Pilots of 450-size model helicopters need a small digital metal-gear servo to tilt the rotor head. Three of them share each control movement, so all must be fast, stiff and free of play. A hobby brand will sell it under its own name and have it made under contract by a small precision-machining shop. That shop's finest gear hob is module 0.3, and it cannot grind bores under 3 mm.

The servo is offered up behind a frame plate, output end first, and screwed to it. The pilot fits a standard horn and ball link. The receiver supplies power and position pulses through one plug-in lead, which gets tugged during installation and in crashes. Pilots fly outdoors in dry weather, with constant vibration. They turn horns by hand past the commanded travel, and this must not harm the servo. After a crash they expect to change damaged gears with a screwdriver.

| Need | Target or limit |
|---|---|
| Volume | 10,000 a year |
| Stall torque, 7.4 V | 0.363 N m |
| Steady torque | 0.095 N m |
| Speed, 7.4 V | 1,200 deg/s (60° in 0.05 s) |
| Commanded travel | 60° each way |
| Link pull, 12.5 mm from the axis | 29 N at stall |
| Free play at the output | at most 0.5° |
| Supply | 4.5 to 8.5 V |
| Mass with lead | at most 27 g |
| Length over everything but the lead | at most 36 mm |
| Height including output | at most 35 mm |
| Frame opening | 23.3 × 12.3 mm |
| Mounting | four M2 screws on 28 × 7 mm |
| Horn | 25-tooth, 5 mm class spline, M2.5 screw |
| Plug | three-way, 2.54 mm pitch |

## Design

## What the horn asks of the motor

The stall torque and the link pull are one load: 29 N × 12.5 mm = 0.363 N m. The speed is 200 rpm at the output. The opening is 12.3 mm wide, so the motor's diameter decides almost everything else.

I take a coreless motor of 12 × 15.5 mm: 39,000 rpm unloaded and 3.2 mN m at stall on 7.4 V. Lead and bridge losses leave about 3.0 mN m. With a ratio of 169.6 and an assumed gear efficiency of 0.75, the output gets 3.0 × 169.6 × 0.75 = 0.38 N m. Unloaded it turns at 39,000 / 169.6 = 230 rpm, or 1,380 deg/s, which leaves some speed for drag.

## A motor as wide as its case

| Choice | Taken | Alternative | Why the alternative loses |
|---|---|---|---|
| Motor | 12 mm, showing through both broad faces | 10.5 mm behind closed walls | Torque falls at least with diameter squared: 0.38 × 0.77 = 0.29 N m |
| Reduction | four meshes | three meshes | At these centre distances, 4 × 4.7 × 4.7 = 88 |
| Gear axles | output axis and one pin | one axle per gear, in line | Needs 5.0 + 3 × 5.7 = 22.1 mm; there is 10.7 |
| Pin | held at both ends | held in the deck only | 92 N × 3.95 mm bends a 1 mm pin to 3,800 MPa |
| Case | three milled pieces | die-cast pieces | Walls fall below 0.5 mm beside motor and screws |

The case is 22.9 × 12 mm. The 12.05 mm motor bore would break through its faces with feathered edges. A 3.2 mm window cuts those edges back to just under 0.2 mm thick.

## Four meshes in a 10.6 mm room

The motor stands 10.7 mm from the output. The pin lies between them, 5.0 mm from the motor and 5.7 mm from the output.

| Mesh | Teeth | Module | Wheel face |
|---|---|---|---|
| 1 | 10 : 40 | 0.2 | 0.5 mm |
| 2 | 10 : 47 | 0.2 | 0.6 mm |
| 3 | 10 : 28 | 0.3 | 1.1 mm |
| 4 | 9 : 29 | 0.3 | 2.3 mm |

The 47-tooth wheel is 9.72 mm across and clears the end wall by 0.19 mm. Module 0.2 is too fine for the hob, so those gears are moulded, with 0.05 mm backlash for their scatter. The last two wheels are hobbed, with 0.02 and 0.01 mm.

The last mesh carries 0.363 N m / 4.35 mm = 83 N, or 92 N along the pressure line. I estimate 390 MPa in the tooth roots and 1,800 MPa on the flanks. The flank pressure calls for case-hardened steel.

## Holding the output and the pin

A 5 × 8 × 2 ball bearing sits in the cover and a 1.5 × 5 × 2 in the deck, 8.1 mm apart between centres. At stall, link and gear forces load them with up to about 105 and 50 N, each in its worst link direction. The slim sensor shaft between output gear and lower bearing sees 50 N × 4 mm / 0.33 mm³ = 610 MPa, so it is hardened stainless.

The gear pin is pressed in the deck and its tip slides into a bronze bush in the cover. This brings its bending stress down to about 880 MPa.

## Sensing and stopping

A flat on the sensor shaft turns a potentiometer under the deck, so the sensor reads the output directly. Its track covers 220°. A stamped sector keyed on the output gear meets two faces in the cover at 90° each way, 20° before the track ends.

## Pieces and processes

| Piece | Material | Process | What it asks of the shape |
|---|---|---|---|
| Cover, middle case, cup | 6061-T6 | milled; middle case anodised | pockets open to one side, rounded corners |
| Motor pinion | 42CrMo4 | metal injection moulded, tempered | D-hole and teeth in one piece |
| First and second gears | 16MnCr5 | metal injection moulded, case-hardened | wheel and pinion in one mould half |
| Third gear, third pinion | 16MnCr5 | turned, hobbed, case-hardened; pinion bore lapped | two pieces, so the hob runs clear through |
| Output gear | 16MnCr5 | moulded blank, hobbed, ground | journal larger than spline |
| Gear pin | 100Cr6 | turned, hardened, ground | outside diameters only |
| Sensor shaft | stainless 420 | turned, hardened, ground | outside diameters and flats |
| Pin bush | phosphor bronze | turned, bore lapped | one chucking |
| Stop plate | stainless 301 | stamped | flat, 0.61 mm |
| Grommet | NBR | moulded | flat way for the lead |
| Insulator | PET | die cut | plain outline |
| Control board | FR4 | etched, reflowed | bay round the motor |

Motor, potentiometer, bearings, plug and M1.2 × 22 thread-forming screws are bought.

## Wires that never cross to the lid

The board lies on ledges in the middle case, below the potentiometer, whose pins solder straight into it. Two wires run down beside the motor to its tags. No wire is therefore fixed to the cup, which has a film on its floor under the joints. The lead leaves through a rubber grommet whose inner flange is trapped at the seam and whose neck is squeezed 0.15 mm above and below. The plug carries 3 A against about 2 A at stall on 8.5 V.

## Building and opening it

Pin, motor with its pinion, lower bearing and sensor shaft go into the middle case. The greased gears follow from above, then the output gear with retaining compound. The cover, with bush and upper bearing, goes on before that compound sets, so the shaft lines up between its bearings. The servo is then turned over for potentiometer, board, grommet and cup. Four screws from the top clamp everything.

The same screws open it for service. Output gear, sensor shaft and second gear stay together, and lift out with the third gear. The cup is loose while the cover is off. The motor and its pinion are bonded in and are not replaceable. Will the brand accept that a damaged motor pinion means a new servo? For the other gears there is a spare set. It holds a first gear, an output gear with its stop plate, and a sensor shaft that carries the second gear and is already bonded into the output gear, in a jig that holds both journals true. Third gears come in all three pinion grades, and the pilot takes the thickest that turns freely from stop to stop.

## Verdicts

| Target | Verdict |
|---|---|
| 10,000 a year | not shown yet: the shop's hours for 30,000 milled case pieces and 20,000 lapped bores have to be worked out; moulds only for the fine gears, the output blank and the grommet |
| Stall 0.363 N m | to be tested; 0.38 calculated with an assumed efficiency |
| Steady 0.095 N m | to be tested; allows 1 W in the winding |
| 1,200 deg/s | to be tested; 1,380 calculated before drag |
| Travel 60° | the mechanism allows it, with stops at 90°; to be tested with the firmware |
| Link pull 29 N | to be tested: bearing ratings and flank wear |
| Play 0.5° | missed: about 0.54° calculated with lapped bores, before the play inside the output's bearings, and still to be measured |
| 4.5 to 8.5 V | to be tested; logic runs on 3.3 V |
| Mass 27 g | met, 24 g |
| Length 36 mm | met, 32.4 mm over the tabs |
| Height 35 mm | met, 31.8 mm |
| Frame opening | met, 22.9 × 12 mm in 23.3 × 12.3 mm |
| Mounting | met, 2.4 mm holes on 28 × 7 mm |
| Horn and plug | met, 25 teeth on 4.9 mm with an M2.5 thread; three ways at 2.54 mm |
| Gear change by screwdriver | missed for the motor pinion, which is bonded; to be tested for the others: they lift out, but the third pinion is graded to its servo, and a spare output set needs its shaft bonded true |
| Lead tugs, vibration | to be tested |
| Turning past the travel | open: stops act before the track ends, but their faces are too weak on 8.5 V and must change; their strength to be tested |

The last mesh has the largest share of the play. With plain bores, 0.01 mm backlash and 0.016 mm in two bore fits, over 4.35 mm, would give 0.34° there and about 0.6° in all. The shop cannot grind bores this small, so the third pinion and the bush are lapped, to at most 0.003 mm of play each. The bush is bonded into its blind seat, since a press fit would close its bore again. With that, 0.016 mm over 4.35 mm gives 0.21°, and the other meshes add 0.26°, which makes 0.47°. The output's journals slide in their bearings with 0.005 mm, or 0.07° more, and the total is 0.54°. Play inside the bearings comes on top. The target is therefore missed. A light axial preload may take up the play inside the bearings, but it still leaves the 0.54°. The journals must also be ground to their bearings, spare sets included, with at most 0.002 mm of play. That is 0.03° instead of 0.07° and makes 0.50°, with nothing to spare. Both steps have to be worked out and then measured. Lapping costs handwork on 20,000 bores a year, and the pins must be ground to one size so that spare gears still fit.

The stop is small. Stall torque puts 83 N on about 0.32 mm² of aluminium, or 260 MPa, close to yield, and a hard blow will mark it. On 8.5 V it is about 300 MPa, which is past yield. The faces must therefore grow or get steel inserts. The windows have no seals, so dust and rain can enter. Against the dust of a flying field they need seals, which the model lacks. Walls outside the screw holes in cover and middle case are only 0.35 mm thick, so the shop has to work out how far its drill may wander. The motor also relies on the controller to limit long stalls. The limit is 8 J above the steady 1 W, counted over repeated stalls: half a second at 17 W on 8.5 V, which warms about 0.6 g of copper by 35 °C. The drive then falls until 1 W is left. That firmware is still to be written.

The model that follows has nothing yet that takes up the play inside the output's bearings, and its journals still slide with 0.005 mm. Production waits for stronger stop faces, sealed windows, a measured play within 0.5°, a spare set that is shown to fit, the firmware, the shop's hours and drilling limits, the tests still open and the brand's answer on the motor pinion.

design.py (build123d, millimetres) builds the pieces and their assembly, and ends with product, the parts list, where each made piece names the folder of its shop programs. Its other words: bodies: what moves as one, the first standing still; joins: how the copies of a body hold; joints: a tree, each at 0 in the pose drawn; flexible: thin and springy; stops: copies that meet at the end of a range; couples: gears, screws, belts and cables; cables: drawn only; order: each copy with the way it comes from, and how far; show: about six seconds of the product at work; stands: false if it is held, hung or bolted down; mounted: what a wall, door or bench holds; part_of: the larger machine; in_place: wound, tied or threaded where it sits; yearly: how many are made in a year; spec: the ratings, loads, sizes and flows of such a product; drives: what moves each axis; tools: tool points with their payload. Part 1 of 2:

FILE: design.py
"""Micro digital servo with a coreless motor, metal gears and a milled aluminium case."""

import math

from build123d import *


# Case
LENGTH, WIDTH, CORNER_R = 22.9, 12, 0.8
CUP_H, MIDDLE_H, COVER_H = 8.1, 11.3, 7.9
WALL, ROOM_R = 0.7, 4  # the room in cover and cup
ROOM_L, ROOM_W = LENGTH - 2 * WALL, WIDTH - 2 * WALL
SPIGOT_H, SPIGOT_PLAY = 0.5, 0.03
LEAD_IN, FINE_LEAD_IN = 0.3, 0.15  # the fine one where wall or seat is too short for more
WINDOW_W = 3.2

# Case screws, M1.2 x 22; they form their own thread in the cup
SCREW_D, SCREW_PITCH, SCREW_L = 1.2, 0.25, 22
SCREW_HEAD_D, SCREW_HEAD_H, SCREW_INSET = 2, 0.8, 1
SCREW_CLEAR_D, SCREW_PILOT_D, SCREW_PILOT_DEPTH, SCREW_THREAD_L = 1.3, 1.1, 4.5, 6
SCREW_X, SCREW_Y = LENGTH / 2 - SCREW_INSET, WIDTH / 2 - SCREW_INSET
SCREWS = [(sx * SCREW_X, sy * SCREW_Y) for sx, sy in ((-1, -1), (1, -1), (1, 1), (-1, 1))]

# Gear train: module, teeth of the pinion, teeth of the wheel, face width, backlash.
# Module 0.3 is hobbed. Module 0.2 is finer than the smallest hob, so the motor pinion and the first and second gears are moulded, with backlash for their scatter
MESH_1 = (0.2, 10, 40, 0.5, 0.05)
MESH_2 = (0.2, 10, 47, 0.6, 0.05)
MESH_3 = (0.3, 10, 28, 1.1, 0.02)
MESH_4 = (0.3, 9, 29, 2.3, 0.01)
SHIFT, PRESSURE_ANGLE = 0.2, 25  # pinions are shifted out and wheels in
PINION_THINNING = 0.005  # the pinion's share of the backlash
WHEEL_GAP, END_FLOAT = 0.2, 0.1  # the gears are ground to length
BORE_PLAY, LAPPED_PLAY, BOND_PLAY, PRESS = 0.008, 0.003, 0.02, 0.015  # on diameter: greased bores, lapped bores, retaining compound, press fits
OUTPUT_X = -5.7
PIN_X = OUTPUT_X + MESH_4[0] * (MESH_4[1] + MESH_4[2]) / 2
MOTOR_X = PIN_X + MESH_1[0] * (MESH_1[1] + MESH_1[2]) / 2
THRUST_D, THRUST_L = 1.5, 0.1  # keeps the first pinion's teeth off the third gear
STUB_D, STUB_ROOT_D = 2.7, 2.2  # the third pinion's teeth, turned down, key it in its wheel
STUB_PRESS = 0.01  # light, since it closes the pinion's bore and only keeps the wheel on
MOTOR_PINION_L, MOTOR_PINION_GAP = 1.5, 0.15
TOOTH_CHAMFER = 0.1

# Gear pin: its foot is pressed in the deck, and its tip slides into a bush in the cover
PIN_BORE, PIN_SEAT_D, PIN_FOOT_L = 1, 2, 1
PAD_D, PAD_H = 2.8, 0.2  # its flange, the first gear's thrust pad
BUSH_L, BUSH_PROUD = 1.5, 0.1

# Output
SPLINE_D, SPLINE_L, SPLINE_CHAMFER = 4.9, 3.2, 0.3  # 25T 5 mm servo horn spline
SPLINE_TEETH, SPLINE_MODULE, SPLINE_SHIFT, SPLINE_THINNING, SPLINE_ANGLE = 25, 0.2, -0.6, 0.01, 30
HORN_SCREW_D, HORN_SCREW_PITCH, HORN_THREAD_DEPTH, HORN_DRILL_DEPTH = 2.5, 0.45, 4, 4.8  # M2.5 horn screw, its thread
HORN_R = 12.5  # the ball link's radius on the usual horn
NECK_D, SHOULDER_D, OUTPUT_FLOAT = 4.2, 5.6, 0.05
SHAFT_D, SHAFT_COLLAR_D, SHAFT_FLAT = 1.5, 2.1, 0.3  # the collar stands on the lower bearing and carries the second gear
SOCKET_L, SOCKET_FLAT_L = 1.5, 1.5  # the shaft's grip in the output gear: round, then with a flat whose step is the stop
UPPER_BEARING = (5, 8, 2)  # MR85: bore, outside, width
LOWER_BEARING = (1.5, 5, 2)  # 691X
JOURNAL_PLAY = 0.005  # g5 journals slide into the bearings

# End stop: a sector keyed on the output gear meets two faces in the cover, 20 degrees inside the potentiometer's track
STOP_ANGLE, STOP_FACE_ANGLE, STOP_POCKET_R = 90, 30, 1.5  # the travel each way; the faces, from +X
STOP_T, STOP_R, STOP_RING_D, STOP_CORNER_R = 0.61, 4.9, 7.6, 0.2
KEY_W, KEY_R, STOP_PLAY = 1.5, 3.7, 0.05

# Gear cover, from its seam
TAB_SPAN, TAB_Z, TAB_T, TAB_CHAMFER, TAB_ROOT = 32.4, 1.1, 1.3, 0.2, 0.6
MOUNT_PITCH_X, MOUNT_PITCH_Y, MOUNT_HOLE_D, MOUNT_SLOT_W = 28, 7, 2.4, 2  # M2 mounting screws
TOP_CHAMFER, RELIEF_R = 0.7, 1.2
BOSS_D, BOSS_H, BOSS_CHAMFER, BOSS_HOLE_D = 9.3, 1.3, 0.7, 5.2
GEAR_ROOM_H, STOP_POCKET_H = 5.95, 0.65
SEAT_LEAD_FROM = 55  # the bearing seat's lead-in stops short of the stop faces
RING_RELIEF_D, RING_RELIEF_H = 6.8, 0.15  # clears the upper bearing's inner ring

# Middle case, from its lower seam
DECK_T = 0.6
MOTOR_BORE_D = 12.05  # room for the motor's glue
POCKET_W, BOARD_POCKET_H, BOARD_POCKET_R = 9.1, 3.5, 2
SENSOR_POCKET_H, SENSOR_POCKET_END, SENSOR_POCKET_R, SHAFT_PASS_D = 9.3, 4.3, 1.7, 3
LIP_FROM, LIP_TO, LIP_H = -8, 0.5, 1  # lips that enter the cup

# Bottom cup, from its base
BASE_CHAMFER, SILL_Z = 0.3, 3.1
FLOOR_T, LEDGE_W, CUP_BORE_D = 0.8, 0.5, 12.1

# Motor, from its front face
MOTOR_D, MOTOR_L, MOTOR_CAP_H, MOTOR_EDGE_R, MOTOR_STEP_H = 12, 15.5, 1.2, 0.5, 0.3
MOTOR_FACE_D = 8
VOLTS, MOTOR_STALL_AMPS = 7.4, 1.8
MOTOR_NOSE_D, MOTOR_NOSE_H, MOTOR_PILOT_D = 4, 0.6, 4.02
MOTOR_SHAFT_D, MOTOR_SHAFT_L, MOTOR_FLAT = 1, 2.1, 0.15
MOTOR_BACK_IRON, MOTOR_AIR_GAP, MOTOR_COIL_T, MOTOR_MAGNET_L = 0.7, 0.2, 0.5, 11
MOTOR_TAG_PITCH, MOTOR_TAG_W, MOTOR_TAG_T, MOTOR_TAG_L = 5, 1, 0.2, 1.3

# Potentiometer, from its face on the deck
POT_W, POT_T, POT_TAIL = 9, 2.6, 4.2
POT_ROTOR_D, POT_WIPER_D, POT_WIPER_T, POT_PLAY = 2.8, 7, 1, 0.02
POT_TAG_X, POT_TAG_PITCH, POT_TAG_D, POT_TAG_L = 3.3, 2, 0.5, 4.6  # pins that reach through the board

# Control board, from the output axis, and the film in the cup
BOARD_T, BOARD_PLAY, BOARD_END, BOARD_BAY_D, BOARD_HOLE_D = 0.8, 0.1, 5.5, 12.3, 0.7  # its bay clears the motor
LEAD_PADS = [(1.7, y) for y in (-1.4, 0, 1.4)]  # ground, supply, signal
MOTOR_PADS = [(3.15, y) for y in (-3.55, 3.55)]
POT_PADS = [(POT_TAG_X, k * POT_TAG_PITCH) for k in (1, 0, -1)]  # 3.3 V, wiper, ground
FILM_T, FILM_INSET = 0.1, LEDGE_W + 0.2
FILM_L, FILM_W, FILM_R = ROOM_L - 2 * FILM_INSET, ROOM_W - 2 * FILM_INSET, ROOM_R - FILM_INSET

# Grommet, from the case's end face
GROMMET_Z, GROMMET_L, GROMMET_R = 7.4, 4.5, 0.5
GROMMET_ROOT, GROMMET_TIP = (5.8, 3.5), (5, 2.7)
GROMMET_FLANGE_T, GROMMET_FLANGE_H, GROMMET_SQUEEZE = 0.8, 4.5, 0.15
FLANGE_SEAT_W, FLANGE_SEAT_L, FLANGE_SEAT_R = 7.2, 2.4, 1

# Lead and plug
CORE_D, CORE_PITCH = 1.1, 1.15
MOTOR_WIRE_D, MOTOR_WIRE_R = 0.8, 2.5
PLUG_L, PLUG_W, PLUG_T, PLUG_PITCH = 14, 7.9, 2.7, 2.54  # JR servo plug
PLUG_GRIP_L, PLUG_GRIP_STEP = 5, 0.1
PLUG_KEY, PLUG_CELL, PLUG_NOSE, PLUG_PIN_HOLE = 0.6, 1.7, 0.8, 1
CONTACT_L, CONTACT_WALL = 10, 0.5
HANK_AT, HANK_HEADING, HANK_RISE = (-40, 10.4, 12.5), 95, 25
PLUG_AT, PLUG_HEADING, PLUG_RISE, PLUG_ROLL = (-46, 23.6, 14.7), 110, 12, 33
TIE_SKEW, TIE_TURNS, TIE_WIRE_D, TIE_PITCH, TIE_W, TIE_H = 12, 4, 1.3, 1.4, 8, 5.6
TWIST_PATH = [(-20.5, 0, 7.1, 35), (-25, 0.8, 6.5, 60), (-28.9, 2, 6.9, 60)]  # the red core from the grommet to the hank, and the lead's twist
HANK_PATH = [  # the brown core, in the plane of the hank
    (-8.3, -6.8), (-4.8, -4.1), (0, -2.8), (4.5, -2.2), (9, -2.5), (14, -3.3), (17, -3.4), (18.4, -2.1), (17, -0.9),
    (14, -1.1), (9.5, -0.8), (4.5, -0.7), (0, -1.6), (-5, -2.9), (-10.5, -5.2), (-16, -7), (-20.5, -8.3), (-23.2, -7.3), (-22, -5.3),
    (-18.5, -4.5), (-13, -3.4), (-5, -1.5), (0, -0.4), (4.5, 0.7), (9.5, 1), (14, 0.6), (17.5, 1.4), (19.6, 3.4), (17.5, 4.6),
    (12, 3.7), (4.5, 2), (0, 0.8), (-5, -0.1), (-9.5, -1.2), (-14.5, -2.3), (-18.5, -1.9), (-21.7, 0.6), (-20.4, 4.5), (-16.7, 5.4),
    (-12.7, 4.1), (-9, 2.5), (-5, 1.4), (0, 2), (3.5, 3)]

# Heights in the product
LOW_SEAM = CUP_H
HIGH_SEAM = LOW_SEAM + MIDDLE_H
DECK_Z = HIGH_SEAM + SPIGOT_H
MOTOR_Z = HIGH_SEAM - DECK_T
POT_Z = LOW_SEAM + SENSOR_POCKET_H
CEILING_Z = HIGH_SEAM + GEAR_ROOM_H
UPPER_BEARING_Z = CEILING_Z + STOP_POCKET_H
BUSH_Z = CEILING_Z - BUSH_PROUD
WHEEL_1_Z = DECK_Z + PAD_H
WHEEL_2_Z = WHEEL_1_Z + MESH_1[3] + WHEEL_GAP
WHEEL_3_Z = WHEEL_2_Z + MESH_2[3] + WHEEL_GAP
OUTPUT_Z = WHEEL_3_Z + MESH_3[3] + WHEEL_GAP
BOARD_Z = LOW_SEAM + BOARD_POCKET_H - BOARD_T
SCREW_Z = HIGH_SEAM + COVER_H - SCREW_HEAD_H
MOTOR_PINION_Z = MOTOR_Z + MOTOR_NOSE_H + MOTOR_PINION_GAP

# Lengths that follow from the stack
GEAR_1_L = WHEEL_3_Z - WHEEL_1_Z
GEAR_2_L = OUTPUT_Z - END_FLOAT - WHEEL_2_Z
GEAR_3_L = BUSH_Z - END_FLOAT - WHEEL_3_Z
PIN_L = BUSH_Z + BUSH_L - END_FLOAT - DECK_Z
JOURNAL_FROM = UPPER_BEARING_Z - OUTPUT_FLOAT - OUTPUT_Z
JOURNAL_TO = UPPER_BEARING_Z + UPPER_BEARING[2] - OUTPUT_Z
SPLINE_FROM = HIGH_SEAM + COVER_H + BOSS_H - OUTPUT_Z
OUTPUT_L = SPLINE_FROM + SPLINE_L
STEM_L, STEM_FLAT_L = DECK_Z - (POT_Z - POT_T), POT_T + 0.2
SHAFT_COLLAR_L = WHEEL_2_Z - DECK_Z
SHAFT_TOP = OUTPUT_Z + SOCKET_L + SOCKET_FLAT_L - DECK_Z
UPPER_SEAT_D, LOWER_SEAT_D = UPPER_BEARING[1] + BOND_PLAY, LOWER_BEARING[1] + BOND_PLAY
JOURNAL_D, STEM_D = UPPER_BEARING[0] - JOURNAL_PLAY, LOWER_BEARING[0] - JOURNAL_PLAY
PIN_D, AXLE_D = PIN_BORE - BORE_PLAY, SHAFT_D - BORE_PLAY
LAPPED_BORE = PIN_D + LAPPED_PLAY  # third pinion and bush
SENSOR_WAY_W = POCKET_W - 2 * SENSOR_POCKET_R
NOTCH_W, NOTCH_H = GROMMET_TIP[0], GROMMET_TIP[1] - 2 * GROMMET_SQUEEZE
FLANGE_SEAT_H = GROMMET_FLANGE_H + 0.2

UP = (Align.CENTER, Align.CENTER, Align.MIN)
DOWN = (Align.CENTER, Align.CENTER, Align.MAX)
ABOVE, BELOW, LEFT, RIGHT = [0, 0, 1], [0, 0, -1], [-1, 0, 0], [1, 0, 0]


def tip_diameter(module, teeth, shift):
    return module * (teeth + 2 + 2 * shift)


def tooth_gaps(module, teeth, shift, thinning, angle=PRESSURE_ANGLE, turn=0):
    """The gaps of an involute gear, with a tooth on +X until it is turned. Each root is one round, tangent to both flanks."""
    alpha, pitch_r = math.radians(angle), module * teeth / 2
    base_r, root_r = pitch_r * math.cos(alpha), pitch_r - module * (1.25 - shift)
    end_r = tip_diameter(module, teeth, shift) / 2 + 0.02
    half_tooth = (module * (math.pi / 2 + 2 * shift * math.tan(alpha)) - thinning) / (2 * pitch_r) + math.tan(alpha) - alpha

    def flank_point(r):
        """x, y and the flank's slope at this radius."""
        roll = math.acos(min(base_r / r, 1))
        half_gap = math.pi / teeth - half_tooth + math.tan(roll) - roll
        return r * math.cos(half_gap), r * math.sin(half_gap), half_gap + roll

    low, foot_r = root_r, end_r
    while foot_r - low > 1e-6:
        r = (low + foot_r) / 2
        x, y, slope = flank_point(r)
        low, foot_r = (r, foot_r) if x - y * (1 - math.sin(slope)) / math.cos(slope) < root_r else (low, r)
    flank = [flank_point(foot_r + (end_r - foot_r) * (k / 6) ** 1.5)[:2] for k in range(7)]
    with BuildSketch() as gap:
        with BuildLine():
            for side in (1, -1):
                Spline(*[(x, side * y) for x, y in flank])
            for (x, y), r in ((flank[0], root_r), (flank[-1], end_r)):
                ThreePointArc((x, y), (r, 0), (x, -y))
        make_face()
    with BuildSketch() as gaps:
        with PolarLocations(0, teeth, start_angle=180 / teeth + turn):
            add(gap.sketch)
    return gaps.sketch


def pinion_d(mesh):
    return tip_diameter(mesh[0], mesh[1], SHIFT)


def wheel_d(mesh):
    return tip_diameter(mesh[0], mesh[2], -SHIFT)


def pinion_gaps(mesh):
    """One gap faces -X."""
    module, teeth = mesh[:2]
    return tooth_gaps(module, teeth, SHIFT, PINION_THINNING, turn=0 if teeth % 2 else 180 / teeth)


def wheel_gaps(mesh):
    module, _, teeth, _, backlash = mesh
    return tooth_gaps(module, teeth, -SHIFT, backlash - PINION_THINNING)


def d_hole(d, flat):
    """A round with a flat at this distance along +X."""
    with BuildSketch() as hole:
        Circle(d / 2)
        with Locations((flat, 0)):
            Rectangle(d, d, align=(Align.MIN, Align.CENTER), mode=Mode.SUBTRACT)
    return hole.sketch


def sensor_outline(width, end, corner_r):
    """The potentiometer's outline, and its pocket's: round about the output axis, and square toward the motor."""
    with BuildSketch() as outline:
        Rectangle(end, width, align=(Align.MIN, Align.CENTER))
        fillet(outline.vertices().group_by(Axis.X)[-1], corner_r)
        with BuildLine():
            RadiusArc((0, -width / 2), (0, width / 2), width / 2)
            Line((0, width / 2), (0, -width / 2))
        make_face()
    return outline.sketch


def half_section(*points):
    """The half section of a round piece, as (radius, height) corners."""
    with BuildSketch(Plane.XZ) as section:
        with BuildLine():
            Polyline(*points, close=True)
        make_face()
    return section.sketch


def grommet_notch(z):
    """The notch for the grommet's neck and the seat for its flange, round a lead at height z."""
    with BuildPart() as notch:
        with Locations((-LENGTH / 2, 0, z)):
            Box(2 * WALL + 1, NOTCH_W, NOTCH_H)
        with BuildSketch(Plane.XY.offset(z)):
            with Locations((-ROOM_L / 2 + FLANGE_SEAT_L / 2, 0)):
                RectangleRounded(FLANGE_SEAT_L, FLANGE_SEAT_W, FLANGE_SEAT_R)
        extrude(amount=FLANGE_SEAT_H / 2, both=True)
    return notch.part


def make_gear_cover():
    with BuildPart() as tabs:
        with BuildSketch(Plane.XY.offset(TAB_Z)):
            RectangleRounded(TAB_SPAN, WIDTH, CORNER_R)
            with GridLocations(TAB_SPAN, 0, 2, 1):
                SlotCenterToCenter(TAB_SPAN - MOUNT_PITCH_X, MOUNT_SLOT_W, mode=Mode.SUBTRACT)
            with GridLocations(MOUNT_PITCH_X, MOUNT_PITCH_Y, 2, 2):
                Circle(MOUNT_HOLE_D / 2, mode=Mode.SUBTRACT)
        extrude(amount=TAB_T)
        chamfer(tabs.edges().filter_by(Plane.XY), TAB_CHAMFER)
        with Locations((0, 0, TAB_Z)):
            Box(LENGTH + 2 * TAB_ROOT, WIDTH, TAB_T, align=UP)
    with BuildPart() as cover:
        with BuildSketch():
            RectangleRounded(LENGTH, WIDTH, CORNER_R)
        extrude(amount=COVER_H)
        chamfer(cover.edges().group_by(Axis.Z)[-1], TOP_CHAMFER)
        add(tabs.part)
        with Locations((OUTPUT_X, 0, COVER_H)):
            Cylinder(BOSS_D / 2, BOSS_H, align=UP)
        chamfer(cover.edges().group_by(Axis.Z)[-1], BOSS_CHAMFER)
        # corner reliefs for the screw heads
        with BuildSketch(Plane.XY.offset(COVER_H)):
            with GridLocations(2 * (SCREW_X + RELIEF_R), 2 * (SCREW_Y + RELIEF_R), 2, 2):
                RectangleRounded(4 * RELIEF_R, 4 * RELIEF_R, RELIEF_R)
        extrude(amount=-SCREW_HEAD_H, mode=Mode.SUBTRACT)
        with Locations(*SCREWS):
            Hole(SCREW_CLEAR_D / 2)
        # gear room
        with BuildSketch():
            RectangleRounded(ROOM_L, ROOM_W, ROOM_R)
        extrude(amount=GEAR_ROOM_H, mode=Mode.SUBTRACT)
        # the stop plate swings in a pocket of the ceiling, whose ends are the stop faces
        reach = ROOM_W / 2 / math.tan(math.radians(STOP_FACE_ANGLE))
        with BuildSketch(Plane.XY.offset(GEAR_ROOM_H)) as pocket:
            Polygon((OUTPUT_X, 0), (OUTPUT_X + reach, ROOM_W / 2), (-ROOM_L / 2, ROOM_W / 2), (-ROOM_L / 2, -ROOM_W / 2), (OUTPUT_X + reach, -ROOM_W / 2), align=None)
            fillet(pocket.vertices().group_by(Axis.X)[-1], STOP_POCKET_R)
            fillet(pocket.vertices().group_by(Axis.X)[0], ROOM_R)
        extrude(amount=STOP_POCKET_H, mode=Mode.SUBTRACT)
        # seats of bearing and bush
        seat_r, mouth = UPPER_SEAT_D / 2, GEAR_ROOM_H + STOP_POCKET_H
        with Locations((OUTPUT_X, 0, GEAR_ROOM_H)):
            Cylinder(seat_r, STOP_POCKET_H + UPPER_BEARING[2], align=UP, mode=Mode.SUBTRACT)
            Cylinder(RING_RELIEF_D / 2, STOP_POCKET_H + UPPER_BEARING[2] + RING_RELIEF_H, align=UP, mode=Mode.SUBTRACT)
            Hole(BOSS_HOLE_D / 2)
        lead_in = half_section((seat_r - FINE_LEAD_IN, mouth), (seat_r + FINE_LEAD_IN, mouth), (seat_r - FINE_LEAD_IN, mouth + 2 * FINE_LEAD_IN))
        revolve(Location((OUTPUT_X, 0, 0), SEAT_LEAD_FROM) * lead_in, Axis((OUTPUT_X, 0, 0), ABOVE), 360 - 2 * SEAT_LEAD_FROM, mode=Mode.SUBTRACT)
        with Locations((PIN_X, 0, GEAR_ROOM_H)):
            Cylinder(PIN_SEAT_D / 2, BUSH_L - BUSH_PROUD, align=UP, mode=Mode.SUBTRACT)
            Cone(PIN_SEAT_D / 2 + FINE_LEAD_IN, PIN_SEAT_D / 2, FINE_LEAD_IN, align=UP, mode=Mode.SUBTRACT)
    return cover.part


def make_middle_case():
    deck = MIDDLE_H + SPIGOT_H
    spigot = (ROOM_L - 2 * SPIGOT_PLAY, ROOM_W - 2 * SPIGOT_PLAY, ROOM_R - SPIGOT_PLAY)
    # two lips enter the cup
    with BuildPart() as lips:
        with BuildSketch():
            RectangleRounded(*spigot)
        extrude(amount=-LIP_H)
        chamfer(lips.edges().group_by(Axis.Z)[0], LEAD_IN)
        with Locations(((LIP_FROM + LIP_TO) / 2, 0)):
            Box(LIP_TO - LIP_FROM, WIDTH, LIP_H, align=DOWN, mode=Mode.INTERSECT)
    with BuildPart() as case:
        with BuildSketch():
            RectangleRounded(LENGTH, WIDTH, CORNER_R)
        extrude(amount=MIDDLE_H)
        # the deck is the cover's spigot
        with BuildSketch(Plane.XY.offset(MIDDLE_H)):
            RectangleRounded(*spigot)
        extrude(amount=SPIGOT_H)
        chamfer(case.edges().group_by(Axis.Z)[-1], FINE_LEAD_IN)
        add(lips.part)
        # the motor's bore opens into a window in each face
        with BuildSketch(Plane.XY.offset(MIDDLE_H - DECK_T)):
            with Locations((MOTOR_X, 0)):
                Circle(MOTOR_BORE_D / 2)
                Rectangle(WINDOW_W, WIDTH + 2)
        extrude(amount=-MIDDLE_H - LIP_H, mode=Mode.SUBTRACT)
        # pocket for the potentiometer, open to the motor's bore
        with BuildSketch(Plane.XY.offset(SENSOR_POCKET_H)):
            with Locations((OUTPUT_X, 0)):
                add(sensor_outline(POCKET_W, SENSOR_POCKET_END, SENSOR_POCKET_R))
                Rectangle(MOTOR_X - OUTPUT_X, SENSOR_WAY_W, align=(Align.MIN, Align.CENTER))
        extrude(amount=-SENSOR_POCKET_H, mode=Mode.SUBTRACT)
        # the board's pocket is squarer, which leaves a ledge for each of its corners
        with BuildSketch(Plane.XY.offset(BOARD_POCKET_H)):
            with Locations((OUTPUT_X - POCKET_W / 2, 0)):
                RectangleRounded(MOTOR_X - OUTPUT_X + POCKET_W / 2 + BOARD_POCKET_R, POCKET_W, BOARD_POCKET_R, align=(Align.MIN, Align.CENTER))
        extrude(amount=-BOARD_POCKET_H - LIP_H, mode=Mode.SUBTRACT)
        add(grommet_notch(GROMMET_Z - LOW_SEAM), mode=Mode.SUBTRACT)
        # seats of bearing and gear pin, and the motor's pilot
        with Locations((OUTPUT_X, 0, deck)):
            CounterBoreHole(SHAFT_PASS_D / 2, LOWER_SEAT_D / 2, LOWER_BEARING[2])
            Cone(LOWER_SEAT_D / 2, LOWER_SEAT_D / 2 + LEAD_IN, LEAD_IN, align=DOWN, mode=Mode.SUBTRACT)
        with Locations((PIN_X, 0, deck)):
            CounterSinkHole(PIN_SEAT_D / 2, PIN_SEAT_D / 2 + TOOTH_CHAMFER, counter_sink_angle=90)
        with Locations((MOTOR_X, 0, MIDDLE_H - DECK_T)):
            Hole(MOTOR_PILOT_D / 2)
            Cone(MOTOR_PILOT_D / 2 + FINE_LEAD_IN, MOTOR_PILOT_D / 2, FINE_LEAD_IN, align=UP, mode=Mode.SUBTRACT)
        with Locations(*SCREWS):
            Hole(SCREW_CLEAR_D / 2)
    return case.part


def make_bottom_cup():
    with BuildPart() as cup:
        with BuildSketch():
            RectangleRounded(LENGTH, WIDTH, CORNER_R)
        extrude(amount=CUP_H)
        chamfer(cup.edges().group_by(Axis.Z)[0], BASE_CHAMFER)
        # the room, the motor's bore and the windows end on one sill
        with BuildSketch(Plane.XY.offset(SILL_Z)):
            RectangleRounded(ROOM_L, ROOM_W, ROOM_R)
            with Locations((MOTOR_X, 0)):
                Rectangle(LENGTH, WIDTH, align=(Align.MIN, Align.CENTER), mode=Mode.SUBTRACT)
                Circle(CUP_BORE_D / 2)
                Rectangle(WINDOW_W, WIDTH + 2)
        extrude(amount=CUP_H, mode=Mode.SUBTRACT)
        # well for the motor's tags and wires
        with BuildSketch(Plane.XY.offset(FLOOR_T)):
            RectangleRounded(ROOM_L - 2 * LEDGE_W, ROOM_W - 2 * LEDGE_W, ROOM_R - LEDGE_W)
        extrude(amount=CUP_H, mode=Mode.SUBTRACT)
        add(grommet_notch(GROMMET_Z), mode=Mode.SUBTRACT)
        with Locations(*[(x, y, CUP_H) for x, y in SCREWS]):
            CounterSinkHole(SCREW_PILOT_D / 2, SCREW_CLEAR_D / 2, SCREW_PILOT_DEPTH, 90)
    return cup.part


def make_motor_pinion():
    """Bonded on the motor's shaft, where it stands on the step of the flat."""
    with BuildPart() as pinion:
        Cylinder(pinion_d(MESH_1) / 2, MOTOR_PINION_L, align=UP)
        chamfer(pinion.edges().group_by(Axis.Z)[-1], TOOTH_CHAMFER)
        extrude(pinion_gaps(MESH_1), MOTOR_PINION_L, dir=ABOVE, mode=Mode.SUBTRACT)
        bore = MOTOR_SHAFT_D + BOND_PLAY
        extrude(d_hole(bore, bore / 2 - MOTOR_FLAT), MOTOR_PINION_L, dir=ABOVE, mode=Mode.SUBTRACT)
    return pinion.part


def compound_gear(driven, driving, length, bore_d, thrust_l=0):
    """The wheel of one mesh, on z = 0, and above it the pinion of the next, which may end in a thrust collar."""
    face = driven[3]
    with BuildPart() as wheel:
        Cylinder(wheel_d(driven) / 2, face, align=UP)
        extrude(wheel_gaps(driven), face, dir=ABOVE, mode=Mode.SUBTRACT)
    with BuildPart() as gear:
        Cylinder(pinion_d(driving) / 2, length - thrust_l, align=UP)
        chamfer(gear.edges().group_by(Axis.Z)[-1], TOOTH_CHAMFER)
        extrude(pinion_gaps(driving), length, dir=ABOVE, mode=Mode.SUBTRACT)
        add(wheel.part)
        with Locations((0, 0, length)):
            if thrust_l:
                Cylinder(THRUST_D / 2, thrust_l, align=DOWN)
            Hole(bore_d / 2)
        Cone(bore_d / 2 + TOOTH_CHAMFER, bore_d / 2, TOOTH_CHAMFER, align=UP, mode=Mode.SUBTRACT)
    return gear.part


def make_first_gear():
    return compound_gear(MESH_1, MESH_2, GEAR_1_L, PIN_BORE, THRUST_L)


def make_second_gear():
    return compound_gear(MESH_2, MESH_3, GEAR_2_L, SHAFT_D)


def stub_hole():
    """The third gear's hole, which has the form of its pinion's stub."""
    with BuildSketch() as hole:
        Circle(STUB_D / 2)
        add(pinion_gaps(MESH_4), mode=Mode.SUBTRACT)
        Circle(STUB_ROOT_D / 2)
    return hole.sketch


def make_third_gear():
    face = MESH_3[3]
    with BuildPart() as gear:
        Cylinder(wheel_d(MESH_3) / 2, face, align=UP)
        extrude(wheel_gaps(MESH_3), face, dir=ABOVE, mode=Mode.SUBTRACT)
        extrude(stub_hole(), face, dir=ABOVE, mode=Mode.SUBTRACT)
    return gear.part


def make_third_pinion():
    r, stub, bore, face, c = pinion_d(MESH_4) / 2, (STUB_D + STUB_PRESS) / 2, LAPPED_BORE / 2, MESH_3[3], TOOTH_CHAMFER
    with BuildPart() as pinion:
        revolve(half_section((bore, c), (bore + c, 0), (stub - FINE_LEAD_IN, 0), (stub, FINE_LEAD_IN), (stub, face), (r, face),
                             (r, GEAR_3_L - c), (r - c, GEAR_3_L), (bore, GEAR_3_L)), Axis.Z)
        extrude(pinion_gaps(MESH_4), GEAR_3_L, dir=ABOVE, mode=Mode.SUBTRACT)
    return pinion.part


def make_gear_pin():
    r, foot, pad, c = PIN_D / 2, (PIN_SEAT_D + PRESS) / 2, PAD_D / 2, TOOTH_CHAMFER
    with BuildPart() as pin:
        revolve(half_section((0, -PIN_FOOT_L), (foot - c, -PIN_FOOT_L), (foot, c - PIN_FOOT_L), (foot, 0), (pad, 0), (pad, PAD_H),
                             (r, PAD_H), (r, PIN_L - FINE_LEAD_IN), (r - FINE_LEAD_IN, PIN_L), (0, PIN_L)), Axis.Z)
    return pin.part


def make_pin_bush():
    """Bonded on the floor of its seat, on a greased mandrel that centres it and keeps the compound out of its bore."""
    with BuildPart() as bush:
        Cylinder((PIN_SEAT_D - BOND_PLAY) / 2, BUSH_L, align=UP)
        chamfer(bush.edges().group_by(Axis.Z)[-1], FINE_LEAD_IN)
        Hole(LAPPED_BORE / 2)
        Cone(LAPPED_BORE / 2 + FINE_LEAD_IN, LAPPED_BORE / 2, FINE_LEAD_IN, align=UP, mode=Mode.SUBTRACT)
    return bush.part


def make_output_gear():
    face, r, journal, spline, c = MESH_4[3], wheel_d(MESH_4) / 2, JOURNAL_D / 2, SPLINE_D / 2, SPLINE_CHAMFER
    with BuildPart() as gear:
        revolve(half_section(
            (0, 0), (r, 0), (r, face), (SHOULDER_D / 2, face), (SHOULDER_D / 2, JOURNAL_FROM),
            (journal, JOURNAL_FROM), (journal, JOURNAL_TO), (NECK_D / 2, JOURNAL_TO), (NECK_D / 2, SPLINE_FROM),
            (spline, SPLINE_FROM), (spline, OUTPUT_L - c), (spline - c, OUTPUT_L), (0, OUTPUT_L)), Axis.Z)
        extrude(wheel_gaps(MESH_4), face, dir=ABOVE, mode=Mode.SUBTRACT)
        spline_gaps = Plane.XY.offset(SPLINE_FROM) * tooth_gaps(SPLINE_MODULE, SPLINE_TEETH, SPLINE_SHIFT, SPLINE_THINNING, SPLINE_ANGLE)
        extrude(spline_gaps, SPLINE_L, dir=ABOVE, mode=Mode.SUBTRACT)
        with Locations((0, 0, OUTPUT_L)):
            CounterSinkHole(HORN_SCREW_D / 2, HORN_SCREW_D / 2 + TOOTH_CHAMFER, HORN_THREAD_DEPTH, 90)
        # the tap's drilled hole
        core = (HORN_SCREW_D - HORN_SCREW_PITCH) / 2
        with Locations((0, 0, OUTPUT_L - HORN_DRILL_DEPTH)):
            Cylinder(core, HORN_DRILL_DEPTH, align=UP, mode=Mode.SUBTRACT)
            Cone(0, core, core / math.tan(math.radians(59)), align=DOWN, mode=Mode.SUBTRACT)
        # key for the stop plate
        with Locations((-SHOULDER_D / 3, 0, face)):
            Box(KEY_R - SHOULDER_D / 3, KEY_W, STOP_T, align=(Align.MAX, Align.CENTER, Align.MIN))
        # socket for the sensor shaft
        socket = AXLE_D + BOND_PLAY
        extrude(d_hole(socket, (SHAFT_D + BOND_PLAY) / 2 - SHAFT_FLAT), OUTPUT_L, dir=ABOVE, mode=Mode.SUBTRACT)
        Cylinder(socket / 2, SOCKET_L, align=UP, mode=Mode.SUBTRACT)
        Cone(socket / 2 + FINE_LEAD_IN, socket / 2, FINE_LEAD_IN, align=UP, mode=Mode.SUBTRACT)
    return gear.part


def make_stop_plate():
    """A ring with a keyway, and a sector that faces -X at neutral."""
    flank = STOP_ANGLE + STOP_FACE_ANGLE
    with BuildPart() as plate:
        with BuildSketch() as outline:
            with BuildLine():
                rim = CenterArc((0, 0), STOP_R, flank, 360 - 2 * flank)
                Polyline(rim @ 1, (0, 0), rim @ 0)
            make_face()
            Circle(STOP_RING_D / 2)
            fillet(outline.vertices().filter_by_position(Axis.X, -STOP_R, 0), STOP_CORNER_R)
            Circle((SHOULDER_D + STOP_PLAY) / 2, mode=Mode.SUBTRACT)
            RectangleRounded(KEY_R + STOP_CORNER_R, KEY_W + STOP_PLAY, STOP_CORNER_R, align=(Align.MAX, Align.CENTER), mode=Mode.SUBTRACT)
        extrude(amount=STOP_T)
    return plate.part


def make_sensor_shaft():
    """From its collar's underside: the stem runs down through the lower bearing into the potentiometer, the axle up through the second gear into the output gear."""
    stem, axle, collar, c = STEM_D / 2, AXLE_D / 2, SHAFT_COLLAR_D / 2, FINE_LEAD_IN
    with BuildPart() as shaft:
        revolve(half_section((0, -STEM_L), (stem - c, -STEM_L), (stem, c - STEM_L), (stem, 0), (collar, 0), (collar, SHAFT_COLLAR_L),
                             (axle, SHAFT_COLLAR_L), (axle, SHAFT_TOP - c), (axle - c, SHAFT_TOP), (0, SHAFT_TOP)), Axis.Z)
        for z, length in ((-STEM_L, STEM_FLAT_L), (SHAFT_TOP - SOCKET_FLAT_L, SOCKET_FLAT_L)):
            with Locations((SHAFT_D / 2 - SHAFT_FLAT, 0, z)):
                Box(SHAFT_D, SHAFT_D, length, align=(Align.MIN, Align.CENTER, Align.MIN), mode=Mode.SUBTRACT)
    return shaft.part


def make_grommet():
    with BuildPart() as grommet:
        with BuildSketch(Plane.YZ):
            RectangleRounded(*GROMMET_ROOT, GROMMET_R)
        with BuildSketch(Plane.YZ.offset(-GROMMET_L)):
            RectangleRounded(*GROMMET_TIP, GROMMET_R)
        loft()
        fillet(grommet.edges().group_by(Axis.X)[0], GROMMET_R / 2)
        with BuildSketch(Plane.YZ):
            Rectangle(*GROMMET_TIP)
        extrude(amount=WALL)
        with BuildSketch(Plane.YZ.offset(WALL)):
            RectangleRounded(GROMMET_ROOT[0], GROMMET_FLANGE_H, GROMMET_R)
        extrude(amount=GROMMET_FLANGE_T)
        with BuildSketch(Plane.YZ):
            SlotCenterToCenter(2 * CORE_PITCH, CORE_D)
        extrude(amount=GROMMET_L + 1, both=True, mode=Mode.SUBTRACT)
    return grommet.part


def make_control_board():
    width = POCKET_W - 2 * BOARD_PLAY
    with BuildPart() as board:
        with BuildSketch() as outline:
            with Locations((-width / 2, 0)):
                Rectangle(width / 2 + BOARD_END, width, align=(Align.MIN, Align.CENTER))
            fillet(outline.vertices().group_by(Axis.X)[0], BOARD_POCKET_R - BOARD_PLAY)
            with Locations((MOTOR_X - OUTPUT_X, 0)):
                Circle(BOARD_BAY_D / 2, mode=Mode.SUBTRACT)
        extrude(amount=BOARD_T)
        with Locations(*LEAD_PADS, *MOTOR_PADS, *POT_PADS):
            Hole(BOARD_HOLE_D / 2)
    return board.part


def make_insulator():
    with BuildPart() as film:
        with BuildSketch():
            RectangleRounded(FILM_L, FILM_W, FILM_R)
        extrude(amount=FILM_T)
    return film.part


def make_case_screw():
    with BuildPart() as screw:
        Cylinder(SCREW_HEAD_D / 2, SCREW_HEAD_H, align=UP)
        fillet(screw.edges().group_by(Axis.Z)[-1], SCREW_HEAD_H / 2)
        Cylinder(SCREW_D / 2, SCREW_L, align=DOWN)
        chamfer(screw.edges().group_by(Axis.Z)[0], SCREW_PITCH / 2)
        # PH00 cross recess
        for plane in (Plane.XZ, Plane.YZ):
            with BuildSketch(plane):
                Polygon((-0.7, SCREW_HEAD_H), (-0.2, 0.15), (0.2, 0.15), (0.7, SCREW_HEAD_H), align=None)
            extrude(amount=0.17, both=True, mode=Mode.SUBTRACT)
    return screw.part


def bearing_ring(size, outer):
    bore, outside, width = size
    split = bore + (outside - bore) / 4
    with BuildPart() as ring:
        Cylinder((outside if outer else split) / 2, width, align=UP)
        Hole((split + 0.1 if outer else bore) / 2)
        chamfer(ring.edges().filter_by(GeomType.CIRCLE).group_by(SortBy.RADIUS)[-1 if outer else 0], 0.08)
    return ring.part


def make_upper_bearing_outer():
    return bearing_ring(UPPER_BEARING, True)


def make_upper_bearing_inner():
    return bearing_ring(UPPER_BEARING, False)


def make_lower_bearing_outer():
    return bearing_ring(LOWER_BEARING, True)


def make_lower_bearing_inner():
    return bearing_ring(LOWER_BEARING, False)


def make_motor_can():
    room = MOTOR_D / 2 - MOTOR_BACK_IRON
    with BuildPart() as can:
        with Locations((0, 0, -MOTOR_STEP_H)):
            Cylinder(MOTOR_D / 2, MOTOR_L - MOTOR_CAP_H - MOTOR_STEP_H, align=DOWN)
        fillet(can.edges().group_by(Axis.Z)[-1], MOTOR_EDGE_R)
        Cylinder(MOTOR_FACE_D / 2, MOTOR_STEP_H, align=DOWN)
        Cylinder(MOTOR_NOSE_D / 2, MOTOR_NOSE_H, align=UP)
        with Locations((0, 0, -MOTOR_STEP_H - MOTOR_BACK_IRON)):
            Cylinder(room, MOTOR_L, align=DOWN, mode=Mode.SUBTRACT)
            Cylinder(room - MOTOR_COIL_T - 2 * MOTOR_AIR_GAP, MOTOR_MAGNET_L, align=DOWN)
        Hole(MOTOR_SHAFT_D / 2 + 0.02)
    return can.part


def make_motor_rotor():
    """Shaft, commutator and cup winding."""
    coil, shaft = MOTOR_D / 2 - MOTOR_BACK_IRON - MOTOR_AIR_GAP, MOTOR_SHAFT_D / 2
    rim = -MOTOR_STEP_H - MOTOR_BACK_IRON - 2 * MOTOR_AIR_GAP
    hub, end = rim - MOTOR_MAGNET_L, MOTOR_CAP_H - MOTOR_L
    with BuildPart() as rotor:
        revolve(half_section((0, MOTOR_SHAFT_L), (shaft, MOTOR_SHAFT_L), (shaft, hub), (coil - MOTOR_COIL_T, hub), (coil - MOTOR_COIL_T, rim), (coil, rim),
                             (coil, hub - 0.8), (1, hub - 0.8), (1, end + MOTOR_AIR_GAP), (shaft, end + MOTOR_AIR_GAP), (shaft, end), (0, end)), Axis.Z)
        chamfer(rotor.edges().group_by(Axis.Z)[-1], TOOTH_CHAMFER)
        with Locations((shaft - MOTOR_FLAT, 0, MOTOR_NOSE_H + MOTOR_PINION_GAP)):
            Box(MOTOR_SHAFT_D, MOTOR_SHAFT_D, MOTOR_SHAFT_L, align=(Align.MIN, Align.CENTER, Align.MIN), mode=Mode.SUBTRACT)
    return rotor.part


def make_motor_cap():
    room = MOTOR_D / 2 - MOTOR_BACK_IRON
    with BuildPart() as cap:
        with Locations((0, 0, MOTOR_CAP_H - MOTOR_L)):
            Cylinder(MOTOR_D / 2, MOTOR_CAP_H, align=DOWN)
            Cylinder(room, 0.8, align=UP)
            Cylinder(room - 1, 0.8, align=UP, mode=Mode.SUBTRACT)
        chamfer(cap.edges().group_by(Axis.Z)[0], LEAD_IN)
    return cap.part


def make_motor_tag():
    with BuildPart() as tag:
        Box(MOTOR_TAG_T, MOTOR_TAG_W, MOTOR_TAG_L, align=DOWN)
    return tag.part


def make_potentiometer_body():
    with BuildPart() as body:
        extrude(sensor_outline(POT_W, POT_TAIL, SENSOR_POCKET_R), POT_T, dir=BELOW)
        Hole(POT_ROTOR_D / 2 + POT_PLAY)
        with Locations((0, 0, -POT_T / 2)):
            Cylinder(POT_WIPER_D / 2 + 0.2, POT_WIPER_T + 2 * POT_PLAY, mode=Mode.SUBTRACT)
    return body.part


def make_potentiometer_rotor():
    """The hub with its D-hole, and the disc that carries the wiper."""
    with BuildPart() as rotor:
        Cylinder(POT_ROTOR_D / 2, POT_T, align=DOWN)
        with Locations((0, 0, -POT_T / 2)):
            Cylinder(POT_WIPER_D / 2, POT_WIPER_T)
        extrude(d_hole(SHAFT_D, SHAFT_D / 2 - SHAFT_FLAT), POT_T, dir=BELOW, mode=Mode.SUBTRACT)
        Cone(SHAFT_D / 2 - SHAFT_FLAT, SHAFT_D / 2 + LEAD_IN, SHAFT_FLAT + LEAD_IN, align=DOWN, mode=Mode.SUBTRACT)
    return rotor.part


def make_potentiometer_tag():
    with BuildPart() as tag:
        Cylinder(POT_TAG_D / 2, POT_TAG_L, align=DOWN)
        chamfer(tag.edges().group_by(Axis.Z)[0], FINE_LEAD_IN)
    return tag.part


def make_plug_housing():
    """Its rear face lies on x = 0, and it plugs in along +X."""
    with BuildPart() as plug:
        Box(PLUG_L, PLUG_W - 2 * PLUG_GRIP_STEP, PLUG_T - 2 * PLUG_GRIP_STEP, align=(Align.MIN, Align.CENTER, Align.CENTER))
        chamfer(plug.edges().filter_by(Axis.X).group_by(Axis.Z)[0], PLUG_KEY)
        Box(PLUG_GRIP_L, PLUG_W, PLUG_T, align=(Align.MIN, Align.CENTER, Align.CENTER))
        with GridLocations(0, PLUG_PITCH, 1, 3):
            Box(PLUG_L - PLUG_NOSE, PLUG_CELL, PLUG_CELL, align=(Align.MIN, Align.CENTER, Align.CENTER), mode=Mode.SUBTRACT)
            Box(3 * PLUG_L, PLUG_PIN_HOLE, PLUG_PIN_HOLE, mode=Mode.SUBTRACT)
            with Locations((PLUG_L / 2, 0, 0)):
                Box(2, PLUG_CELL - 0.3, PLUG_T, align=DOWN, mode=Mode.SUBTRACT)  # latch windows
    return plug.part


def make_plug_contact():
    with BuildPart() as contact:
        with BuildSketch(Plane.YZ):
            Rectangle(PLUG_CELL, PLUG_CELL)
        extrude(amount=CONTACT_L)
        with BuildSketch(Plane.YZ.offset(CONTACT_L)):
            Rectangle(PLUG_CELL - 2 * CONTACT_WALL, PLUG_CELL - 2 * CONTACT_WALL)
        extrude(amount=-0.6 * CONTACT_L, mode=Mode.SUBTRACT)
    return contact.part


def make_twist_tie():
    """Coated wire wound round the hank, which runs along X."""
    steps = 12 * TIE_TURNS
    with BuildPart() as tie:
        with BuildLine() as winding:
            Spline(*[(TIE_PITCH * (k - steps / 2) / 12, TIE_W / 2 * math.sin(k * math.pi / 6), -TIE_H / 2 * math.cos(k * math.pi / 6)) for k in range(steps + 1)])
        with BuildSketch(Plane(winding.line @ 0, z_dir=winding.line % 0)):
            Circle(TIE_WIRE_D / 2)
        sweep(path=winding.line)
    return tie.part


def aimed(at, heading, rise, roll=0):
    return Pos(*at) * Rot(0, 0, heading) * Rot(0, -rise, 0) * Rot(roll, 0, 0)


HANK = aimed(HANK_AT, HANK_HEADING, HANK_RISE)
PLUG = aimed(PLUG_AT, PLUG_HEADING, PLUG_RISE, PLUG_ROLL)
CONTACT_X = PLUG_L - PLUG_NOSE - CONTACT_L


def point(place, x, y, z):
    return (place * Pos(x, y, z)).position


def cable(d, finish, points, held):
    """A wire through these points. held gives its direction at both ends, and wherever else it is guided, by the point's index."""
    spots = [Vector(*p) for p in points]
    ways = [None, *((b - a).normalized() + (c - b).normalized() for a, b, c in zip(spots, spots[1:], spots[2:])), None]
    for k, way in held.items():
        ways[k] = Vector(*way)
    return {"d": d, "finish": finish, "through": [["case", list(p), list(w.normalized())] for p, w in zip(spots, ways)]}


def lead_core(k, finish):
    """Core k of the lead: from its pad, through the grommet, round the hank and into its contact."""
    side, (pad_x, pad_y) = k - 1, LEAD_PADS[k]
    flange, tip = -ROOM_L / 2 + GROMMET_FLANGE_T, -LENGTH / 2 - GROMMET_L
    level = OUTPUT_X + pad_x - (BOARD_Z - GROMMET_Z)
    in_case = [(OUTPUT_X + pad_x, pad_y, BOARD_Z), *((x, side * CORE_PITCH, GROMMET_Z) for x in (level, flange, tip))]
    twist = [(x, y + side * CORE_PITCH * math.cos(math.radians(a)), z - side * CORE_PITCH * math.sin(math.radians(a))) for x, y, z, a in TWIST_PATH]
    hank = [point(HANK, u, v, -k * CORE_PITCH) for u, v in HANK_PATH]
    in_plug = [point(PLUG, x, -side * PLUG_PITCH, 0) for x in (0, CONTACT_X)]
    inward = in_plug[1] - in_plug[0]
    return cable(CORE_D, finish, in_case + twist + hank + in_plug, {0: BELOW, 1: LEFT, 2: LEFT, 3: LEFT, -2: inward, -1: inward})


def motor_wire(k, finish):
    """It runs down beside the motor, and under its cap to the tag."""
    (pad_x, y), side, z = MOTOR_PADS[k], 2 * k - 1, MOTOR_Z - MOTOR_L - MOTOR_TAG_L + MOTOR_WIRE_D / 2
    x = OUTPUT_X + pad_x
    points = [(x, y, BOARD_Z), (x, y, z + MOTOR_WIRE_R), (x + MOTOR_WIRE_R, y, z), (MOTOR_X - MOTOR_TAG_T / 2, side * MOTOR_TAG_PITCH / 2, z)]
    return cable(MOTOR_WIRE_D, finish, points, {0: BELOW, 1: BELOW, 2: RIGHT, 3: RIGHT})

if __name__ == "__main__":
    motor, pot = Location((MOTOR_X, 0, MOTOR_Z)), Location((OUTPUT_X, 0, POT_Z))
    lower_bearing, upper_bearing = Location((OUTPUT_X, 0, DECK_Z - LOWER_BEARING[2])), Location((OUTPUT_X, 0, UPPER_BEARING_Z))
    screw, motor_tag, pot_tag, contact = make_case_screw(), make_motor_tag(), make_potentiometer_tag(), make_plug_contact()
    assembly = Compound(children=[
        Location((0, 0, LOW_SEAM)) * make_middle_case(),  # Middle case-1
        Location((0, 0, HIGH_SEAM)) * make_gear_cover(),  # Gear cover-1
        Location((0, 0, 0)) * make_bottom_cup(),  # Bottom cup-1
        *[Location((x, y, SCREW_Z), 20) * screw for x, y in SCREWS],  # Case screw
        motor * make_motor_can(),  # Motor can-1
        motor * make_motor_cap(),  # Motor cap-1
        motor * make_motor_rotor(),  # Motor rotor-1
        *[motor * Location((0, k * MOTOR_TAG_PITCH / 2, -MOTOR_L)) * motor_tag for k in (-1, 1)],  # Motor tag
        Location((MOTOR_X, 0, MOTOR_PINION_Z)) * make_motor_pinion(),  # Motor pinion-1
        Location((PIN_X, 0, DECK_Z)) * make_gear_pin(),  # Gear pin-1
        Location((PIN_X, 0, BUSH_Z)) * make_pin_bush(),  # Pin bush-1
        Location((PIN_X, 0, WHEEL_1_Z)) * make_first_gear(),  # First gear-1
        Location((OUTPUT_X, 0, WHEEL_2_Z)) * make_second_gear(),  # Second gear-1
        Location((PIN_X, 0, WHEEL_3_Z)) * make_third_gear(),  # Third gear-1
        Location((PIN_X, 0, WHEEL_3_Z)) * make_third_pinion(),  # Third pinion-1
        Location((OUTPUT_X, 0, OUTPUT_Z)) * make_output_gear(),  # Output gear-1
        Location((OUTPUT_X, 0, OUTPUT_Z + MESH_4[3])) * make_stop_plate(),  # Stop plate-1
        Location((OUTPUT_X, 0, DECK_Z)) * make_sensor_shaft(),  # Sensor shaft-1
        upper_bearing * make_upper_bearing_outer(),  # Upper bearing outer-1
        upper_bearing * make_upper_bearing_inner(),  # Upper bearing inner-1
        lower_bearing * make_lower_bearing_outer(),  # Lower bearing outer-1
        lower_bearing * make_lower_bearing_inner(),  # Lower bearing inner-1
        pot * make_potentiometer_body(),  # Potentiometer body-1
        pot * make_potentiometer_rotor(),  # Potentiometer rotor-1
        *[pot * Location((x, y, -POT_T)) * pot_tag for x, y in POT_PADS],  # Potentiometer tag
        Location((OUTPUT_X, 0, BOARD_Z)) * make_control_board(),  # Control board-1
        Location((0, 0, FLOOR_T)) * make_insulator(),  # Insulator-1
        Location((-LENGTH / 2, 0, GROMMET_Z)) * make_grommet(),  # Grommet-1
        PLUG * make_plug_housing(),  # Plug housing-1
        *[PLUG * Location((CONTACT_X, k * PLUG_PITCH, 0)) * contact for k in (1, 0, -1)],  # Plug contact
        HANK * Location((-1, -0.8, -CORE_PITCH), TIE_SKEW) * make_twist_tie(),  # Twist tie-1
    ])

MOTOR = "coreless motor 12 x 15.5, shaft 1 with a flat, 7.4 V, 39000 rpm, stall 3.2 mN m at 1.8 A"
POT = "servo potentiometer 9 mm, 5k linear over 220 degrees, hollow rotor for a 1.5 D shaft, board pins"
PLUG_UNIT = "servo plug JR, 3 crimp sockets at 2.54, 3 A"
UPPER, LOWER = "miniature ball bearing MR85, 5 x 8 x 2", "miniature ball bearing 691X, 1.5 x 5 x 2"
STEEL, PINION_STEEL, SHAFT_STEEL, ALUMINIUM = "case-hardening steel 16MnCr5", "alloy steel 42CrMo4", "stainless steel 420", "aluminium 6061-T6"
PIN_STEEL, BRONZE, STOP_STEEL = "bearing steel 100Cr6", "phosphor bronze", "stainless spring steel 301"


def copies(name, count):
    return [f"{name}-{k + 1}" for k in range(count)]


def spindle(name, x, z):
    return {"name": name, "type": "hinge", "on": "case", "moves": name, "at": [x, 0, z], "axis": ABOVE}


def gear_pair(follows, drive, mesh, pinion, driven):
    return {"follows": follows, "drive": drive, "ratio": -mesh[2] / mesh[1], "between": [pinion, driven]}


product = {
    "name": "Micro digital metal-gear servo",
    "yearly": 10000,
    "part_of": "model helicopter",
    "stands": False,
    "mounted": ["Gear cover-1"],
    "pieces": {
        "Middle case": {"folder": "middle_case", "material": ALUMINIUM, "finish": "#0a86d8 anodised aluminium"},
        "Gear cover": {"folder": "gear_cover", "material": ALUMINIUM, "finish": "aluminium"},
        "Bottom cup": {"folder": "bottom_cup", "material": ALUMINIUM, "finish": "aluminium"},
        "Motor pinion": {"folder": "motor_pinion", "material": PINION_STEEL, "finish": "steel"},
        "First gear": {"folder": "first_gear", "material": STEEL, "finish": "steel"},
        "Second gear": {"folder": "second_gear", "material": STEEL, "finish": "steel"},
        "Third gear": {"folder": "third_gear", "material": STEEL, "finish": "steel"},
        "Third pinion": {"folder": "third_pinion", "material": STEEL, "finish": "steel"},
        "Gear pin": {"folder": "gear_pin", "material": PIN_STEEL, "finish": "steel"},
        "Pin bush": {"folder": "pin_bush", "material": BRONZE, "finish": "bronze"},
        "Stop plate": {"folder": "stop_plate", "material": STOP_STEEL, "finish": "stainless steel"},
        "Output gear": {"folder": "output_gear", "material": STEEL, "finish": "blackened steel"},
        "Sensor shaft": {"folder": "sensor_shaft", "material": SHAFT_STEEL, "finish": "stainless steel"},
        "Grommet": {"folder": "grommet", "material": "rubber NBR", "finish": "black rubber"},
        "Control board": {"folder": "control_board", "material": "FR4", "finish": "green"},
        "Insulator": {"folder": "insulator", "material": "PET", "finish": "#c98a1b plastic", "flexible": True},  # PET film stands for polyimide
        "Case screw": {"bought": "thread-forming pan head screw M1.2 x 22, cross recess, head 2", "material": "steel", "finish": "nickel", "grams": 0.18,
                       "threads": [{"male": True, "d": SCREW_D, "pitch": -SCREW_PITCH, "from": [0, 0, SCREW_THREAD_L - SCREW_L], "to": [0, 0, -SCREW_L]}]},
        "Motor can": {"bought": MOTOR, "material": "steel, nickel plated", "finish": "nickel", "grams": 7.2},
        "Motor cap": {"bought": MOTOR, "material": "PBT-GF30", "finish": "black plastic", "grams": 0.25},
        "Motor rotor": {"bought": MOTOR, "material": "copper winding on a steel shaft", "finish": "copper", "grams": 0.9},
        "Motor tag": {"bought": MOTOR, "material": "brass C260", "finish": "tin", "grams": 0.002},
        "Upper bearing outer": {"bought": UPPER, "material": "bearing steel 100Cr6", "finish": "steel", "grams": 0.17},
        "Upper bearing inner": {"bought": UPPER, "material": "bearing steel 100Cr6", "finish": "steel", "grams": 0.08},
        "Lower bearing outer": {"bought": LOWER, "material": "bearing steel 100Cr6", "finish": "steel", "grams": 0.15},
        "Lower bearing inner": {"bought": LOWER, "material": "bearing steel 100Cr6", "finish": "steel", "grams": 0.04},
        "Potentiometer body": {"bought": POT, "material": "PBT-GF30", "finish": "#4f9a45 plastic", "grams": 0.35},
        "Potentiometer rotor": {"bought": POT, "material": "acetal (POM)", "finish": "white plastic", "grams": 0.04},
        "Potentiometer tag": {"bought": POT, "material": "brass C260", "finish": "tin", "grams": 0.002},
        "Plug housing": {"bought": PLUG_UNIT, "material": "PA6", "finish": "black plastic", "grams": 0.25},
        "Plug contact": {"bought": PLUG_UNIT, "material": "phosphor bronze", "finish": "gold", "grams": 0.07},
        "Twist tie": {"bought": "twist tie 100, coated wire", "material": "steel wire in PVC", "finish": "black plastic", "grams": 0.3, "flexible": True},
    },
    "bodies": {
        "case": ["Middle case-1"],
        "output": ["Output gear-1", "Stop plate-1", "Sensor shaft-1", "Upper bearing inner-1", "Lower bearing inner-1", "Potentiometer rotor-1"],
        "third gear": ["Third pinion-1", "Third gear-1"],
        "second gear": ["Second gear-1"],
        "first gear": ["First gear-1"],
        "rotor": ["Motor rotor-1", "Motor pinion-1"],
    },
    "joins": [
        ["Motor can-1", "Middle case-1", "glue"],
        ["Potentiometer body-1", "Middle case-1", "glue"],
        ["Control board-1", "Middle case-1", "glue"],  # dabs of silicone on the ledges, which peel off for repair
        *[[tag, "Control board-1", "solder"] for tag in copies("Potentiometer tag", 3)],
        ["Insulator-1", "Bottom cup-1", "glue"],
        ["Gear pin-1", "Middle case-1", "press"],
        ["Third pinion-1", "Third gear-1", "press"],
        # Retaining compound; flats and a key carry the torque
        ["Motor pinion-1", "Motor rotor-1", "glue"],
        ["Sensor shaft-1", "Output gear-1", "glue"],
        ["Stop plate-1", "Output gear-1", "glue"],
        ["Pin bush-1", "Gear cover-1", "glue"],
        ["Upper bearing outer-1", "Gear cover-1", "glue"],
        ["Lower bearing outer-1", "Middle case-1", "glue"],
    ],
    "joints": [
        {**spindle("output", OUTPUT_X, UPPER_BEARING_Z), "range": [-STOP_ANGLE, STOP_ANGLE]},  # from stop to stop; the pulses command 60 degrees each way
        spindle("third gear", PIN_X, WHEEL_3_Z),
        spindle("second gear", OUTPUT_X, WHEEL_2_Z),
        spindle("first gear", PIN_X, WHEEL_1_Z),
        spindle("rotor", MOTOR_X, MOTOR_Z),
    ],
    "stops": [{"joint": "output", "at": at, "between": ["Stop plate-1", "Gear cover-1"]} for at in (-STOP_ANGLE, STOP_ANGLE)],
    "couples": [
        gear_pair("third gear", "output", MESH_4, "Third pinion-1", "Output gear-1"),
        gear_pair("second gear", "third gear", MESH_3, "Second gear-1", "Third gear-1"),
        gear_pair("first gear", "second gear", MESH_2, "First gear-1", "Second gear-1"),
        gear_pair("rotor", "first gear", MESH_1, "Motor pinion-1", "First gear-1"),
    ],
    # On 7.4 V lead and bridge leave the motor 3.0 mN m: x 169.6 x 0.75 (greased) = 0.38 N m at stall, a quarter of it for good with 1 W in the winding.
    # Unloaded, 60 degrees take under 0.05 s on 7.4 V, 0.06 s on 6 V and 0.07 s on 4.8 V.
    # At stall the last mesh carries 83 N: 390 MPa in its roots, notch and rim included, and 1800 MPa on its flanks.
    # Backlash and the play of bores and journals leave about 0.54 degrees at the output, before the play inside its bearings.
    "drives": [{"joint": "output", "by": ["Motor can-1", "Motor rotor-1"], "rated": 0.095, "peak": 0.363, "speed": 1200, "brake": False}],
    "tools": [{"on": "Output gear-1", "at": [OUTPUT_X, -HORN_R, OUTPUT_Z + OUTPUT_L], "payload_kg": 0.75}],
    # Supply rail: 4.5 to 8.5 V, 2 A at stall, from the receiver by the plug (3 A) and the red and brown cores to J1; it feeds the bridge Q1 to Q4 (5 A).
    # Logic rail: 3.3 V, 7 mA, from the regulator U2; it feeds the controller U1, which drives the bridge's gates, and the potentiometer.
    # Command: pulses of 900 to 2100 us by the orange core to J1, and through R1 to U1.
    # Motor: from the bridge by the pads M1 and two wires. Potentiometer: its pins are soldered in RV1; its wiper goes through R3 to U1's converter.
    # There is no brake and no stop button: Q3 and Q4 short the motor in the deadband, and pulling the plug stops the servo.
    "cables": [
        *[lead_core(k, finish) for k, finish in enumerate(("#6b2a22 plastic", "#d01818 plastic", "#f06414 plastic"))],
        *[motor_wire(k, finish) for k, finish in enumerate(("red plastic", "black plastic"))],
    ],
